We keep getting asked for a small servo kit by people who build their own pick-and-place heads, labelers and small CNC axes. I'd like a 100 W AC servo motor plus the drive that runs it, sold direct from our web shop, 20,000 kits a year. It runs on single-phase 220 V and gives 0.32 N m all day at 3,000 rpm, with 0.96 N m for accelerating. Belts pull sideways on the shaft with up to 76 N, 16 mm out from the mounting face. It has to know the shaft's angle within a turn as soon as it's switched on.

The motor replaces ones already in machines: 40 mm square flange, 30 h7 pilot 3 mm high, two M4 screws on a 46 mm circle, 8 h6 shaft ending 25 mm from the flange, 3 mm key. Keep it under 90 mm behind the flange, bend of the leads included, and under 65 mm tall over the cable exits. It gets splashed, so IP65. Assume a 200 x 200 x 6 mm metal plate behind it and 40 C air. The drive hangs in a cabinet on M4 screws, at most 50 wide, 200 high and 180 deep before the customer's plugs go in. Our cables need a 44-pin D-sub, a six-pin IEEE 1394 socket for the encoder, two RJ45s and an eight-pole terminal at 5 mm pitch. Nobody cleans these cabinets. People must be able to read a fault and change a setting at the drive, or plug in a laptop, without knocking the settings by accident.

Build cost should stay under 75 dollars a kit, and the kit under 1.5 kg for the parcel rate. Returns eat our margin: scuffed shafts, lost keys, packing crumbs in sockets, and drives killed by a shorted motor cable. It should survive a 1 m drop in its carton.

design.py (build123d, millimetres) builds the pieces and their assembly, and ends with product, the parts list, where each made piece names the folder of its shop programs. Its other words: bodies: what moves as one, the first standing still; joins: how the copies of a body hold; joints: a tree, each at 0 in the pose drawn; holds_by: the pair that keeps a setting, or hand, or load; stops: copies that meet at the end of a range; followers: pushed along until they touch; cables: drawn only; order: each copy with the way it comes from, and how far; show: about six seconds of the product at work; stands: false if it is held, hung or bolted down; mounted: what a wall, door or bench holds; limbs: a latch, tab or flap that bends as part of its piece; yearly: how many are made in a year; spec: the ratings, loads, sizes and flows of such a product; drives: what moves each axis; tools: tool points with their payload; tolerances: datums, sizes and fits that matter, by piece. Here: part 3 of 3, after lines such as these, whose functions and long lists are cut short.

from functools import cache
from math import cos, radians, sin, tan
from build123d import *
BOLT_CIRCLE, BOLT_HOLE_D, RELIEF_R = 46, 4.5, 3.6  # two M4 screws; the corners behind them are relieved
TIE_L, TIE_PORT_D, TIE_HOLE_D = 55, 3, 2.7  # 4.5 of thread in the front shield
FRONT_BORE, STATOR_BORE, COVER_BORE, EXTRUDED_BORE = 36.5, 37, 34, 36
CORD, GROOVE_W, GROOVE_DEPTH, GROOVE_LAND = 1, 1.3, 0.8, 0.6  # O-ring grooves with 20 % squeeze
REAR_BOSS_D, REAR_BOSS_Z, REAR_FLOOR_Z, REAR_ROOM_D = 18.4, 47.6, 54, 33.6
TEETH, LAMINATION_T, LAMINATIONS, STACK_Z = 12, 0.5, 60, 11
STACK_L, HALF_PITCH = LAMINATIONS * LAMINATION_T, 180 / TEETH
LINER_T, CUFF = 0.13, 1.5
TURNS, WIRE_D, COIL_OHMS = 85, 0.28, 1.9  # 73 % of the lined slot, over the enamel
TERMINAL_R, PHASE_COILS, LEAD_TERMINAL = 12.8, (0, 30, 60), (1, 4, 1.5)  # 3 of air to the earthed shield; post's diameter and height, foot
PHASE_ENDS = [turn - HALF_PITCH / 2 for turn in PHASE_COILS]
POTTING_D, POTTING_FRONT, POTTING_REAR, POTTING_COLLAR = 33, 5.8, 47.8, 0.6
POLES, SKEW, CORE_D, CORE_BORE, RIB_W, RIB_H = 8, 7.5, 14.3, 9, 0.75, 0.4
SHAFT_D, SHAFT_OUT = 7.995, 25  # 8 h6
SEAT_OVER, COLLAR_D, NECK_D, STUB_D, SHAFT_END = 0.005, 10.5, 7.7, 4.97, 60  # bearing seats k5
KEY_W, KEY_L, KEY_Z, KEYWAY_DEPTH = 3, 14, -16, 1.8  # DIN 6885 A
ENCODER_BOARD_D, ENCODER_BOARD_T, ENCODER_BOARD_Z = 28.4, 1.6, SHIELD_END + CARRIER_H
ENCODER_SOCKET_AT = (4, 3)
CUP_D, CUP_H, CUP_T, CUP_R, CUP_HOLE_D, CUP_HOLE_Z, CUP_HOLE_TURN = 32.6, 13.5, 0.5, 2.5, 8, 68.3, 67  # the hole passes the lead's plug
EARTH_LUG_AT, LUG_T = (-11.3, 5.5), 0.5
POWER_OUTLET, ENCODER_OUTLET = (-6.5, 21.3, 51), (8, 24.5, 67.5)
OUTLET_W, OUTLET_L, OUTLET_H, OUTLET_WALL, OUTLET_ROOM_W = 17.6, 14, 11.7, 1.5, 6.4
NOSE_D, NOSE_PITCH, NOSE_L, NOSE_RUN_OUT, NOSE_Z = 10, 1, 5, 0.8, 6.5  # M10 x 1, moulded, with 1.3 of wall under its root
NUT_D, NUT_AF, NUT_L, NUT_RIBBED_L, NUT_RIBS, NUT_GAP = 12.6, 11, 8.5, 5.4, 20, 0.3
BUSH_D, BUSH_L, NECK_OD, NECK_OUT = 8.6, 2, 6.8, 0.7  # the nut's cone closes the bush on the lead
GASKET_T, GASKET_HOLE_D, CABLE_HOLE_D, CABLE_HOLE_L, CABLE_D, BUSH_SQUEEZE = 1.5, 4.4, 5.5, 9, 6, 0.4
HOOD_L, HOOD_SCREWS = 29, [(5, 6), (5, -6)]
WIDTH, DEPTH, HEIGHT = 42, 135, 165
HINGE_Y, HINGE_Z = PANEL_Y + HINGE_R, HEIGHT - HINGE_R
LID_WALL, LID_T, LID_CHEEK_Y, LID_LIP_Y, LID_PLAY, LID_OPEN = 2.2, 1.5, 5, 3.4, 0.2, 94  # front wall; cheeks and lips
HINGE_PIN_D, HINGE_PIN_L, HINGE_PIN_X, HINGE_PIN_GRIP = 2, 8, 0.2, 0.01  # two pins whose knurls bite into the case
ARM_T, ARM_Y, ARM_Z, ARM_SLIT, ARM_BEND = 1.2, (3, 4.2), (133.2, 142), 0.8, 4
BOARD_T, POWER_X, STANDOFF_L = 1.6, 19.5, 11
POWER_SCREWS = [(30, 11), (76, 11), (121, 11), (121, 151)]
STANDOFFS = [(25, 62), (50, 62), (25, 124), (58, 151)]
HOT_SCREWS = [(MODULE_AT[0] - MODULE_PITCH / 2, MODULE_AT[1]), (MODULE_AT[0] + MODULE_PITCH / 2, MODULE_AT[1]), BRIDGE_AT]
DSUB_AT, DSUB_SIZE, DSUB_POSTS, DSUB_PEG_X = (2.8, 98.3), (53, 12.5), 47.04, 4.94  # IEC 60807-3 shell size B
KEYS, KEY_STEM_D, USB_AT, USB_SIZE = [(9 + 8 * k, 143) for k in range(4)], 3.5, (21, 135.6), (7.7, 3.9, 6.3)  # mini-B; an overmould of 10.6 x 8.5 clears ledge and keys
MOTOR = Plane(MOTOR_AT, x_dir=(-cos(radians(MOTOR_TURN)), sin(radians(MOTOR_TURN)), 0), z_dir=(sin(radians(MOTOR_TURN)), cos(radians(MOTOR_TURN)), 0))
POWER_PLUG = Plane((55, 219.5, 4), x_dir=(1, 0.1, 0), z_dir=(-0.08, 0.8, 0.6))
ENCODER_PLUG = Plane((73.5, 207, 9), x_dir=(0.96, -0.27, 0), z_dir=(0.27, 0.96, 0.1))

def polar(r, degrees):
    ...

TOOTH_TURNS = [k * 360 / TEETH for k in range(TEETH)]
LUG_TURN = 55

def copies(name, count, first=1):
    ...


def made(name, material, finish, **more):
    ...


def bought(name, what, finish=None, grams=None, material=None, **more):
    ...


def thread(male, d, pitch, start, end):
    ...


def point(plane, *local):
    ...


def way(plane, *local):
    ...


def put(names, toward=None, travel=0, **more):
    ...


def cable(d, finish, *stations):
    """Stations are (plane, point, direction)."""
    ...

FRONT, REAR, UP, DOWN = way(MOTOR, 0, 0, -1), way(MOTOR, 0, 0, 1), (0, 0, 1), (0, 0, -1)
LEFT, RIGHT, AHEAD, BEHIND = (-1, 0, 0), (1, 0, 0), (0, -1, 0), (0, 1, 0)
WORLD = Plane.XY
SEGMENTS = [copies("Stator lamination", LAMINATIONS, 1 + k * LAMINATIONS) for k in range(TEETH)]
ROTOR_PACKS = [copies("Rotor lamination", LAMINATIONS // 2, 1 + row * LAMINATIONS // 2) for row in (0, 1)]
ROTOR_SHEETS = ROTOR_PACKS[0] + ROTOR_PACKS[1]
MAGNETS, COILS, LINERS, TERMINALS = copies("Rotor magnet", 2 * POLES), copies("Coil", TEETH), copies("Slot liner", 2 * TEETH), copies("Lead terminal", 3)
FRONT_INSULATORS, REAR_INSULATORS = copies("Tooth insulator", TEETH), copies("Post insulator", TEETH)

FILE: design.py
ON_POWER_TOP = ["Terminal header-1", "Charge lamp-1", *copies("Bus capacitor", 2), "Relay-1", "Inrush resistor-1", *copies("Fuse", 2), "Filter capacitor-1", *copies("Varistor", 2),
                "Transformer-1", "Stack header-1"]
UNDER_POWER = ["Power module-1", "Rectifier-1"]
UNDER_CONTROL = ["Stack socket-1", "Control port-1", "Encoder port shell-1", "Network port-1"]
ON_DISPLAY = ["Digits-1", *copies("Key switch", len(KEYS)), "USB socket-1"]
DSUB, FIREWIRE = "D-sub socket, 44 pins, right angle", "IEEE 1394 socket, 6 pins, upright right angle"
BLACK, WHITE, STEEL, TIN = "#161618 plastic", "#e9e7dc plastic", "zinc steel", "stainless steel"


def outlet_core(outlet, dx, dz):
    """A core from the end of its lead's jacket, down through the outlet's gasket."""
    x, y, z = outlet
    return [(MOTOR, (x + dx, y + NOSE_Z + dz, z - JACKET_END), (0, 0, 1)), (MOTOR, (x + dx, y + NOSE_Z - JACKET_END, z + dz), (0, -1, 0))]


def lead(outlet, run, end):
    x, y, z = outlet
    nose = [(MOTOR, (x, y + NOSE_Z, z - out), (0, 0, -1)) for out in (JACKET_END, OUTLET_L / 2 + NUT_GAP + NUT_L + NECK_OUT)]
    return cable(CABLE_D, "black rubber", *nose, *[(WORLD, at, heading) for at, heading in run], end)


def phase_core(finish, dx, dz, r, end):
    """A phase core runs two thirds round the bearing's boss, as slack for soldering it with rotor and shield drawn back 25."""
    loop = [(MOTOR, (*polar(r, angle), LOOP_Z), (*polar(1, angle + 90), 0)) for angle in (170, 230, 290, 330 + end)]
    return cable(CORE_WIRE_D, finish, *outlet_core(POWER_OUTLET, dx, dz), (MOTOR, (POWER_OUTLET[0] + dx, GROMMET_END, POWER_OUTLET[2] + dz), (0, -1, 0)), *loop,
                 (MOTOR, (*polar(TERMINAL_R, end - 2), LOOP_Z), (*polar(1, end + 90), 0)))


def stacked(sheets, toward):
    """The die presses each sheet onto the one before."""
    return [put(sheets[0]), *[put(sheet, toward, 2) for sheet in sheets[1:]]]


def wound_tooth(k):
    liners = [put(LINERS[2 * k + flip], way(MOTOR, *polar(1, TOOTH_TURNS[k] + 90 - 180 * flip), 0), 5) for flip in (0, 1)]
    return [put(f"@segment {k + 1}"), put(FRONT_INSULATORS[k], FRONT, 5), put(REAR_INSULATORS[k], REAR, 5), *liners, put(COILS[k], in_place="wound")]


def catch(name, x, turn):
    """One of the case's spring arms; x is its middle."""
    (y0, y1), (z0, z1), half = ARM_Y, ARM_Z, ARM_T / 2 + 0.05
    return {"name": name, "of": "Case-1", "box": [[x - half, y0 - 0.1, z0 - 0.1], [x + half, y1 + 0.1, z1]], "at": [x, (y0 + y1) / 2, z1], "axis": list(turn), "range": [0, ARM_BEND]}


def signal_core(finish, k):
    """An encoder core makes one turn over the board, as slack for taking the cover off."""
    x, _, z = ENCODER_OUTLET
    dx, r = 0.8 * (k - 1.5), SLACK_R + 0.8 * (k - 1.5)
    turn = [(MOTOR, (*polar(r, angle), SLACK_Z), (*polar(1, angle - 90), 0)) for angle in (0, -90, -180, -245)]
    return cable(SIGNAL_WIRE_D, finish, *outlet_core(ENCODER_OUTLET, dx, 1), (MOTOR, (x + dx - 1, CUP_D / 2 - 1, z + 1.5), (0, -1, 0)), *turn,
                 (MOTOR, (ENCODER_SOCKET_AT[0] + 1.25 * (k - 1.5), ENCODER_SOCKET_AT[1] + 4.5, ENCODER_BOARD_Z + ENCODER_BOARD_T + 2), (0, -1, 0)))


JACKET_END, CORE_WIRE_D, SIGNAL_WIRE_D, GROMMET_END, SLACK_R, SLACK_Z = 4.5, 1.1, 0.7, 16.8, 12.5, 71.3
LOOP_Z, LOOP_RADII, ARM_X = POTTING_REAR + 1.2, (TERMINAL_R, TERMINAL_R - 1.8, TERMINAL_R + 1.8), LID_T + LID_PLAY + ARM_T / 2
POWER_JACKET = Plane((60, 201, CABLE_D / 2), x_dir=(1, 0, 0), z_dir=(0, 1, 0))  # where the power lead's jacket ends
CORE_COLOURS = ["blue plastic", "red plastic", "black plastic", "#c9c21f plastic"]  # U, V, W and the green and yellow earth core
SQUARE = [(1, 1), (1, -1), (-1, -1), (-1, 1)]
POWER_RUN = [((87, -13, 43), (-0.95, -0.05, -0.3)), ((58, -1, 21), (-0.55, 0.55, -0.62)), ((48, 36, 3), (0, 1, 0)), ((53, 150, 3), (0.06, 1, 0))]
ENCODER_RUN = [((83, 5, 44), (-0.82, -0.3, -0.48)), ((62, 14, 18), (-0.3, 0.7, -0.65)), ((58, 50, 3), (0, 1, 0)), ((64, 160, 3), (0.05, 1, 0))]
LUG_BARREL = Vector(EARTH_LUG_AT) + Vector(polar(5.5, LUG_TURN))

product = {
    "name": "40 mm, 100 W AC servo motor with drive",
    "yearly": 20000,
    "pieces": {
        **made("Front shield", "aluminium A380", "aluminium"),
        **made("Stator housing", "aluminium 6063-T6", "#141414 paint"),
        **made("Hot mark", "PET", "#f0b400 plastic"),
        **made("Rear shield", "aluminium A380", "#141414 paint"),
        **made("Encoder cover", "PA6-GF30", BLACK),
        **made("Cable outlet", "PA6-GF30", BLACK, threads=[thread(True, NOSE_D, NOSE_PITCH, (0, -OUTLET_L / 2 - NOSE_RUN_OUT, NOSE_Z), (0, -OUTLET_L / 2 - NOSE_L, NOSE_Z))]),
        **made("Outlet gasket", "rubber NBR", "black rubber"),
        **made("Stator lamination", "electrical steel M400-50A", "steel"),
        **made("Tooth insulator", "PBT-GF30", WHITE),
        **made("Post insulator", "PBT-GF30", WHITE),
        **made("Connection board", "FR4", "green plastic"),
        **made("Shaft", "steel C45", "steel"),
        **made("Rotor lamination", "electrical steel M400-50A", "steel"),
        **made("Shaft sleeve", "LDPE", "#cfd3d8 plastic"),
        **made("Encoder hub", "brass C360", "brass"),
        **made("Encoder carrier", "PBT-GF30", BLACK),
        **made("Encoder board", "FR4", "green plastic"),
        **made("Encoder shield", "steel DC01", STEEL),
        **made("Chassis", "aluminium A380", "aluminium"),
        **made("Case", "PC-ABS V0", "#26282b plastic"),
        **made("Display cover", "PC", "#101012 plastic"),
        **made("Pull tab", "ABS", "chrome"),
        **made("Dust plug", "silicone", "black rubber"),
        **made("Rating label", "PET", "#c9cbcc plastic"),
        **made("Seal sticker", "PET", "#7fd0cc plastic"),
        **made("Insulating sheet", "PC V0", BLACK),
        **made("Power board", "FR4", "green plastic"),
        **made("Control board", "FR4", "green plastic"),
        **made("Display board", "FR4", "green plastic"),
        **bought("Tie screw", f"ISO4762 M2.5x{TIE_L}", "blackened steel"),
        **bought("Cover screw", "ISO4762 M2x20", "blackened steel"),
        **bought("Encoder screw", "ISO4762 M2x14"),
        **bought("Outlet screw", "ISO7045 M2x5"),
        **bought("Hood screw", "ISO7045 M2x6"),
        **bought("Outlet tapping screw", "TAPPING 2.2x8"),
        **bought("Display screw", "ISO7045 M2.5x6"),
        **bought("Lug screw", "ISO7045 M2.5x4"),
        **bought("Board screw", "ISO7045 M3x6"),
        **bought("Module screw", "ISO7045 M3x10"),
        **bought("Earth screw", "ISO7045 M4x8"),
        **bought("Hinge pin", f"knurled hinge pin for plastics {HINGE_PIN_D} x {HINGE_PIN_L}", "blackened steel", 0.2, "free-cutting steel 11SMnPb30"),
        **bought("Friction ring", f"ORING {HINGE_PIN_D}x{CORD}"),
        **bought("Earth washer", "serrated lock washer DIN 6798 A 4.3", STEEL, 0.12, "spring steel"),  # drawn flat
        **bought("Front O-ring", f"ORING {FRONT_BORE - 2 * CORD:g}x{CORD}"),
        **bought("Rear O-ring", f"ORING {STATOR_BORE - 2 * CORD:g}x{CORD}"),
        **bought("Cover O-ring", f"ORING {COVER_BORE - 2 * CORD:g}x{CORD}"),
        **bought("Front bearing outer", "BEARING 698"), **bought("Front bearing inner", "BEARING 698"),
        **bought("Rear bearing outer", "BEARING 696"), **bought("Rear bearing inner", "BEARING 696"),
        **bought("Sensor magnet", "encoder magnet NdFeB N35SH 6 x 2.5, diametrically magnetised, 150 C", "chrome", 0.53),
        **bought("Oil seal", "oil seal 8 x 28 x 2.5", "black rubber", 2.5, "rubber NBR"),
        **bought("Wave washer", "bearing preload wave washer 15.4 x 18.7, 20 N", "blackened steel", 0.2, "spring steel", flexible=True),  # a flat ring at its fitted height
        **bought("Circlip", "DIN 472 circlip 15 x 1", "blackened steel", 0.5, "spring steel", flexible=True),
        **bought("Key", "DIN 6885 A parallel key 3 x 3 x 14", "steel", 0.9, "steel C45"),  # servo shafts of 8 take the standard's next size up
        **bought("Coil", f"enamelled copper wire {WIRE_D}, class F, {TURNS} turns", "copper", 3.7, "copper"),
        **bought("Slot liner", f"creased slot insulation, aramid paper {LINER_T}, class H, 3 kV", WHITE, 0.05, flexible=True),
        **bought("Potting", "heat-conducting epoxy potting resin, class F, 1 W/m K", "#2b2b2b plastic", 5),
        **bought("Lead terminal", "solder post 1 x 4, 6 A", TIN, 0.03, "brass C360"),

        **bought("Rotor magnet", "arc magnet NdFeB N45SH 15 x 5.7 x 2.4", TIN, 1.3),
        **bought("Magnet wrap", "glass-fibre banding tape with epoxy", "#b9b48a plastic", 0.5),
        **bought("Cap nut", "cable gland cap nut M10 x 1", BLACK, 0.5, "PA6", threads=[thread(False, NOSE_D, NOSE_PITCH, (0, 0, NOSE_RUN_OUT - NUT_GAP), (0, 0, NOSE_L))]),
        **bought("Cable bush", "cable gland sealing bush 6 x 8.6", "#3f4458 plastic", 0.2, "rubber NBR"),
        **bought("Lead grommet", "grommet sleeve 4.4 x 5.6 x 6", "black rubber", 0.06, "silicone"),
        **bought("Earth lug", "toothed ring terminal M2.5, 0.5 mm2", TIN, 0.12, "copper"),
        **bought("Wire socket", "JST GH socket SM04B with plug GHR-04V", WHITE, 0.3),
        **bought("Power plug", "latching plug, 4 ways, 4.2 pitch, 9 A 600 V", WHITE, 3, "PA6"),
        **bought("Encoder plug", "latching plug, 9 ways, 4.2 pitch", WHITE, 5, "PA6"),
        **bought("Plug hood", "hood with cable clamp for 9-way plug", BLACK, 6, "PA6", threads=[thread(False, 2, 0.4, (4, y, z), (-3, y, z)) for z, y in HOOD_SCREWS]),
        **bought("Standoff", f"brass standoff M3 x {STANDOFF_L}, male and female", "brass", 1.9, "brass C360",
                 threads=[thread(True, 3, 0.5, (0, 0, 0), (0, 0, -6)), thread(False, 3, 0.5, (0, 0, STANDOFF_L), (0, 0, STANDOFF_L - 6))]),
        **bought("Power module", "intelligent power module STGIPS10C60-H, 600 V 10 A, with overcurrent shutdown", BLACK, 13),
        **bought("Rectifier", "bridge rectifier KBPC108, 800 V 3 A", BLACK, 4),
        **bought("Terminal header", "terminal header, 8 poles, 5.0 pitch, 320 V 12 A", BLACK, 4, "PA6"),
        **bought("Charge lamp", "red LED 2 mm on a right-angle spacer", "#7a2a26 plastic", 0.6),
        **bought("Bus capacitor", "electrolytic capacitor 68 uF 400 V, 16 x 25", "#1d2a4a plastic", 9),
        **bought("Relay", "relay G5NB-1A, 12 V coil, 250 V 5 A", BLACK, 4),
        **bought("Inrush resistor", "cement resistor 47 ohm 5 W", WHITE, 2.5),
        **bought("Fuse", "ceramic fuse 5 x 20 with leads, T 3.15 A H 250 V, breaks 1500 A", WHITE, 1.2),
        **bought("Filter capacitor", "X2 capacitor 100 nF 275 V", "#d8b93c plastic", 1.3),
        **bought("Varistor", "varistor 10D471", "#2a5db0 plastic", 1.3),
        **bought("Transformer", "flyback transformer EE16, 7 W", "#c9a227 plastic", 8),
        **bought("Stack header", "pin header 2 x 10, 2.54 pitch", BLACK, 1.3),
        **bought("Stack socket", "pin socket 2 x 10, 2.54 pitch", BLACK, 1.6),
        **bought("Panel header", "pin header 2 x 4, 2.0 pitch", BLACK, 0.3),
        **bought("Panel socket", "pin socket 2 x 4, 2.0 pitch, right angle", BLACK, 0.5),
        **bought("Control port shell", DSUB, TIN, 4, "steel DC01"),
        **bought("Control port", DSUB, BLACK, 10, "PBT-GF30", threads=[thread(False, 2.84, 0.635, (0, y, DSUB_SIZE[1] / 2), (6, y, DSUB_SIZE[1] / 2)) for y in (DSUB_POSTS / 2, -DSUB_POSTS / 2)]),
        **bought("Jack post", "D-sub jack post 4-40 UNC", TIN, 0.8, "brass C360", threads=[thread(True, 2.84, 0.635, (0, 0, 0), (0, 0, -4.8))]),
        **bought("Encoder port shell", FIREWIRE, TIN, 2, "steel DC01"),
        **bought("Encoder port", FIREWIRE, BLACK, 1, "PBT-GF30"),
        **bought("Network port", "RJ45 socket 1 x 2, shielded", TIN, 9),
        **bought("Digits", "five-digit LED display 7 mm, red", "#2b1414 plastic", 2.5),
        **bought("Key switch", "tactile switch 6 x 6 x 7", BLACK, 0.3),
        **bought("USB socket", "USB mini-B socket, upright", TIN, 0.6),
    },
    "bodies": {
        "frame": [],
        "rotor": ["Shaft-1", *ROTOR_SHEETS, *MAGNETS, "Magnet wrap-1", "Key-1", "Shaft sleeve-1", "Encoder hub-1", "Sensor magnet-1", "Front bearing inner-1", "Rear bearing inner-1"],
        "cover": ["Display cover-1", "Pull tab-1"],
    },
    "joins": [
        *[[a, b, "press"] for pack in SEGMENTS + ROTOR_PACKS for a, b in zip(pack, pack[1:])],
        *[[pack[LAMINATIONS // 2], "Stator housing-1", "press"] for pack in SEGMENTS[::4]],  # the whole closed ring is shrunk in; three of its sheets are named
        *[[coil, insulator, "tie"] for coil, insulator in zip(2 * COILS, FRONT_INSULATORS + REAR_INSULATORS)],
        *[[name, "Connection board-1", "solder"] for name in COILS + TERMINALS],
        *[[name, "Potting-1", "glue"] for name in COILS + LINERS + FRONT_INSULATORS + REAR_INSULATORS + [pack[0] for pack in SEGMENTS] + ["Connection board-1", "Stator housing-1"]],
        *[[sheet, "Shaft-1", "press"] for sheet in ROTOR_SHEETS],
        *[[magnet, ROTOR_PACKS[k // POLES][LAMINATIONS // 4], "glue"] for k, magnet in enumerate(MAGNETS)],  # to all sheets under it
        ["Magnet wrap-1", MAGNETS[0], "glue"],  # to all magnets
        *[[name, "Shaft-1", "press"] for name in ("Front bearing inner-1", "Rear bearing inner-1")],
        ["Shaft sleeve-1", "Shaft-1", "press"],  # a shipping cap that grips by its taper and is pulled off before use; here it turns with the shaft
        ["Key-1", "Shaft-1", "press"],  # a light drive fit, h9 in P9, drawn size on size
        ["Encoder hub-1", "Shaft-1", "glue"],  # retaining compound
        ["Sensor magnet-1", "Encoder hub-1", "glue"],
        ["Oil seal-1", "Front shield-1", "press"],
        ["Lead grommet-1", "Rear shield-1", "press"],
        ["Encoder shield-1", "Encoder cover-1", "glue"],
        ["Wire socket-1", "Encoder board-1", "solder"],
        ["Encoder plug-1", "Plug hood-1", "clamp"],  # the hood's two shells, which its screws draw shut, are one solid
        ["Case-1", "Chassis-1", "snap"],
        *[[pin, "Case-1", "press"] for pin in copies("Hinge pin", 2)],
        ["Pull tab-1", "Display cover-1", "glue"],
        ["Dust plug-1", "Network port-1", "press"],
        ["Rating label-1", "Case-1", "glue"],
        ["Seal sticker-1", "Case-1", "glue"],
        ["Hot mark-1", "Stator housing-1", "glue"],
        ["Insulating sheet-1", "Chassis-1", "glue"],
        *[[name, "Power board-1", "solder"] for name in ON_POWER_TOP + UNDER_POWER],  # on all boards, legs go through their pads but end at the face here
        *[[name, "Control board-1", "solder"] for name in UNDER_CONTROL + ["Encoder port-1", "Panel socket-1"]],
        *[[name, "Display board-1", "solder"] for name in ON_DISPLAY + ["Panel header-1"]],
    ],
    "joints": [
        {"name": "shaft", "type": "hinge", "on": "frame", "moves": "rotor", "at": point(MOTOR, 0, 0, 0), "axis": FRONT},
        {"name": "cover", "type": "hinge", "on": "frame", "moves": "cover", "at": [WIDTH / 2, HINGE_Y, HINGE_Z], "axis": list(LEFT), "range": [0, LID_OPEN],
         "holds_by": ["Friction ring-1", "Display cover-1"]},
    ],
    "stops": [{"joint": "cover", "at": at, "between": ["Display cover-1", "Case-1"]} for at in (0, LID_OPEN)],
    "limbs": [catch("left catch", ARM_X, AHEAD), catch("right catch", WIDTH - ARM_X, BEHIND)],
    "followers": [{"joint": name, "between": [name, "Display cover-1"], "toward": -1} for name in ("left catch", "right catch")],
    # With the magnets at 100 C, rated torque takes 1.0 A rms and peak torque 3.2 A rms (4.6 A amplitude). At rated torque the 7.6 ohm phases lose 32 W hot;
    # on a 200 x 200 x 6 plate in air of 40 C the frame comes to about 95 C and the winding to 120 C.
    # All twelve coils and sixteen magnets drive; one of each is named
    "drives": [{"joint": "shaft", "by": ["Coil-1", "Rotor magnet-1"], "rated": 0.32, "peak": 0.96, "speed": 3000 * 6, "brake": False}],
    "tools": [{"on": "Shaft-1", "at": point(MOTOR, 0, 0, KEY_Z), "payload_kg": 7.7}],
    # Rails: 220 V AC at L1 and L2, a T 3.15 A fuse in each; 310 V bus from the rectifier, 4.6 A peak; 15 V, 0.1 A for the gates and, through a resistor, the relay, and isolated 5 V, 0.6 A,
    # from the flyback; 3.3 V, 0.2 A from regulators on the control and encoder boards.
    # Motor: the 600 V, 10 A power module feeds U, V and W; power plug, power lead (4 x 0.3 mm2), lead terminals, connection board; the earth core goes to the lug. No brake, no fan.
    # Protection: a shunt in each bus rail shuts the module down at about 10 A; an isolation amplifier reads the bus for chopper and trips; a thermistor reads the chassis;
    # the processor limits the motor's heating by its current, and by the temperature that the encoder reports.
    # Encoder: 5 V and RS-485 from the encoder port; encoder plug, encoder lead (two twisted pairs, with a screen that is earthed at the drive), wire socket.
    # The machine builder's extension cables join plugs and drive.
    # Earth: two M4 screws in the chassis, from below; one standoff bonds the 5 V side and the ports' shells to it.
    # Stop: the control port's enable input shuts the gates off; the machine's contactor cuts L1 and L2.
    "cables": [
        lead(POWER_OUTLET, POWER_RUN, (POWER_JACKET, (0, 0, 0), (0, 0, 1))),
        lead(ENCODER_OUTLET, ENCODER_RUN, (ENCODER_PLUG, (0, 0, HOOD_L - 14), (0, 0, 1))),
        *[cable(CORE_WIRE_D, finish, (POWER_JACKET, (0.8 * x, 0.8 * y, 0), (0, 0, 1)), *[(POWER_PLUG, (2.1 * x, 2.1 * y, z), (0, 0, 1)) for z in (0, 3)]) for finish, (x, y) in zip(CORE_COLOURS, SQUARE[2:] + SQUARE[:2])],
        *[phase_core(finish, 0.8 * x, 0.8 * y, r, end) for finish, (x, y), r, end in zip(CORE_COLOURS, SQUARE, LOOP_RADII, PHASE_ENDS)],
        cable(CORE_WIRE_D, CORE_COLOURS[3], *outlet_core(POWER_OUTLET, -0.8, 0.8), (MOTOR, (POWER_OUTLET[0] - 0.8, GROMMET_END + 1, POWER_OUTLET[2] + 0.8), (0, -1, 0)),
              (MOTOR, (LUG_BARREL.X, LUG_BARREL.Y, REAR_FLOOR_Z - 1.1), (*polar(-1, LUG_TURN), 0))),
        *[signal_core(finish, k) for k, finish in enumerate(("red plastic", "black plastic", "blue plastic", "white plastic"))],
    ],
    # The rear end goes onto the rotor outside the motor: the shaft stands on an anvil, and a tube through the shield's web presses the bearing's inner ring only.
    # Each lead comes ready-made, with nut, bush, outlet and gasket on it. The phase cores are soldered and sleeved before rotor and rear shield slide home,
    # and the encoder lead is plugged in before the cover closes.
    # The motor's machine screws go in with thread locker; power module and rectifier are laid on thermal paste.
    "order": [
        {"group": "power stage", "steps": [put("Power board-1"), put(ON_POWER_TOP, RIGHT, 25), put(UNDER_POWER, LEFT, 10)]},
        {"group": "controller", "steps": [
            put("Control board-1"), put(UNDER_CONTROL, LEFT, 20), put(["Control port shell-1", "Panel socket-1"], AHEAD, 20), put("Encoder port-1", BEHIND, 20),
            put(copies("Jack post", 2), AHEAD, 12)]},
        {"group": "display", "steps": [put("Display board-1"), put(ON_DISPLAY, AHEAD, 10), put("Panel header-1", BEHIND, 10)]},
        {"group": "lid", "steps": [put("Display cover-1"), put("Pull tab-1", AHEAD, 5)]},
        put("Chassis-1"),
        put("Insulating sheet-1", RIGHT, 35),
        put("@power stage", RIGHT, 35),
        put(copies("Board screw", len(POWER_SCREWS)) + copies("Standoff", len(STANDOFFS)) + copies("Module screw", len(HOT_SCREWS)), RIGHT, 35),
        put("@controller", RIGHT, 30),
        put(copies("Board screw", len(STANDOFFS), len(POWER_SCREWS) + 1), RIGHT, 15),
        put("@display", AHEAD, 20),
        put(copies("Display screw", 2), AHEAD, 15),
        put("Case-1", AHEAD, DEPTH + 10),
        put("Friction ring-1", LEFT, 5),
        put("Friction ring-2", RIGHT, 5),
        put("@lid", AHEAD, 15),
        put("Hinge pin-1", LEFT, 12),
        put("Hinge pin-2", RIGHT, 12),
        put(["Dust plug-1", "Seal sticker-1"], UP, 15),
        put("Rating label-1", RIGHT, 5),
        put(copies("Earth washer", 2), DOWN, 15),
        put(copies("Earth screw", 2), DOWN, 15),

        *[{"group": f"segment {k + 1}", "steps": stacked(pack, REAR)} for k, pack in enumerate(SEGMENTS)],
        *[{"group": f"tooth {k + 1}", "steps": wound_tooth(k)} for k in range(TEETH)],
        {"group": "stator", "steps": [put("@tooth 1"), *[put(f"@tooth {k + 1}", REAR, 45) for k in range(1, TEETH)], put("Connection board-1", REAR, 5), put(TERMINALS, REAR, 5)]},
        *[{"group": name, "steps": stacked(pack, toward)} for name, pack, toward in zip(("front pack", "rear pack"), ROTOR_PACKS, (FRONT, REAR))],
        {"group": "front end", "steps": [put("Front shield-1"), put(["Front O-ring-1", "Wave washer-1"], REAR, 10), put("Oil seal-1", FRONT, 6)]},
        *[{"group": f"outlet {k}", "steps": [put(f"Cable outlet-{k}"), put(f"Cable bush-{k}", FRONT, 10), put(f"Cap nut-{k}", FRONT, 12)]} for k in (1, 2)],
        {"group": "rear end", "steps": [
            put("Rear shield-1"), put(["Rear bearing outer-1", "Rear bearing inner-1", "Rear O-ring-1", "Earth lug-1"], FRONT, 16), put(["Circlip-1", "Lug screw-1"], FRONT, 16), put("Cover O-ring-1", REAR, 5),
            put("Lead grommet-1", UP, 8), put("Outlet gasket-1", UP, 15), put("@outlet 1", UP, 15), put(copies("Outlet screw", 4), UP, 20)]},
        {"group": "rotor", "steps": [
            put("Shaft-1"), put("@front pack", REAR, SHAFT_END), put("@rear pack", REAR, SHAFT_END), put(MAGNETS[:POLES], FRONT, SHAFT_OUT + STACK_L),
            put(MAGNETS[POLES:], REAR, SHAFT_END - STACK_Z), put("Magnet wrap-1", in_place="wound"), put(["Front bearing outer-1", "Front bearing inner-1"], FRONT, 35),
            put("@rear end", REAR, 25)]},
        {"group": "encoder", "steps": [put("Encoder board-1"), put("Wire socket-1", REAR, 6)]},
        {"group": "cap", "steps": [
            put("Encoder cover-1"), put("Encoder shield-1", FRONT, 20), put("Outlet gasket-2", UP, 15), put("@outlet 2", UP, 15), put(copies("Outlet tapping screw", 4), UP, 20)]},
        {"group": "encoder plug", "steps": [put("Plug hood-1"), put("Encoder plug-1", way(ENCODER_PLUG, 0, 0, 1), 20), put(copies("Hood screw", 2), way(ENCODER_PLUG, 1, 0, 0), 12)]},
        {"group": "motor", "steps": [
            put("Stator housing-1"),
            put("@stator", REAR, 45),
            put("Potting-1", in_place="poured"),
            put("@front end", FRONT, 10),
            put("@rotor", REAR, 75),
            put(copies("Tie screw", 2), REAR, TIE_L + 8),
            put("Key-1", UP, 25),
            put("Shaft sleeve-1", FRONT, 25),
            put(["Encoder hub-1", "Encoder carrier-1"], REAR, 12),
            put("Sensor magnet-1", REAR, 8),
            put("@encoder", REAR, 8),
            put(copies("Encoder screw", 2), REAR, 18),
            put("@cap", REAR, 22),
            put(copies("Cover screw", 4), REAR, 25),
            put("Hot mark-1", way(MOTOR, -1, 0, 0), 5)]},
        put("@motor", UP, 60),
        put(["Power plug-1"], UP, 30),
        put("@encoder plug", UP, 30),
    ],
    "show": [
        {"move": {"cover": LID_OPEN}, "seconds": 1},
        {"move": {"shaft": 1080}, "seconds": 2},
        {"move": {"shaft": 900}, "seconds": 0.5},
        {"move": {"shaft": 0}, "seconds": 1.5},
        {"move": {"cover": 0}, "seconds": 1},
    ],
    "tolerances": {"Stator housing": {"features": [{"at": [STATOR_BORE / 2, 0, STACK_Z + STACK_L / 2], "size": "H7"}]}},
    "stands": False,
    "mounted": ["Chassis-1", "Front shield-1"],
    # The mass is an estimate: 0.45 kg for the motor with its leads, 0.8 kg for the drive.
    "spec": {"grams": 1250, "volts": 220, "watts": 100, "mates": [["Front shield-1", f"PCD {BOLT_CIRCLE}"]],
             "loads": [{"joint": "shaft", "newton_metres": 0.96}, {"on": "Shaft-1", "newtons": 76, "way": [0, 0, -1], "at": point(MOTOR, 0, 0, KEY_Z)}]},
}
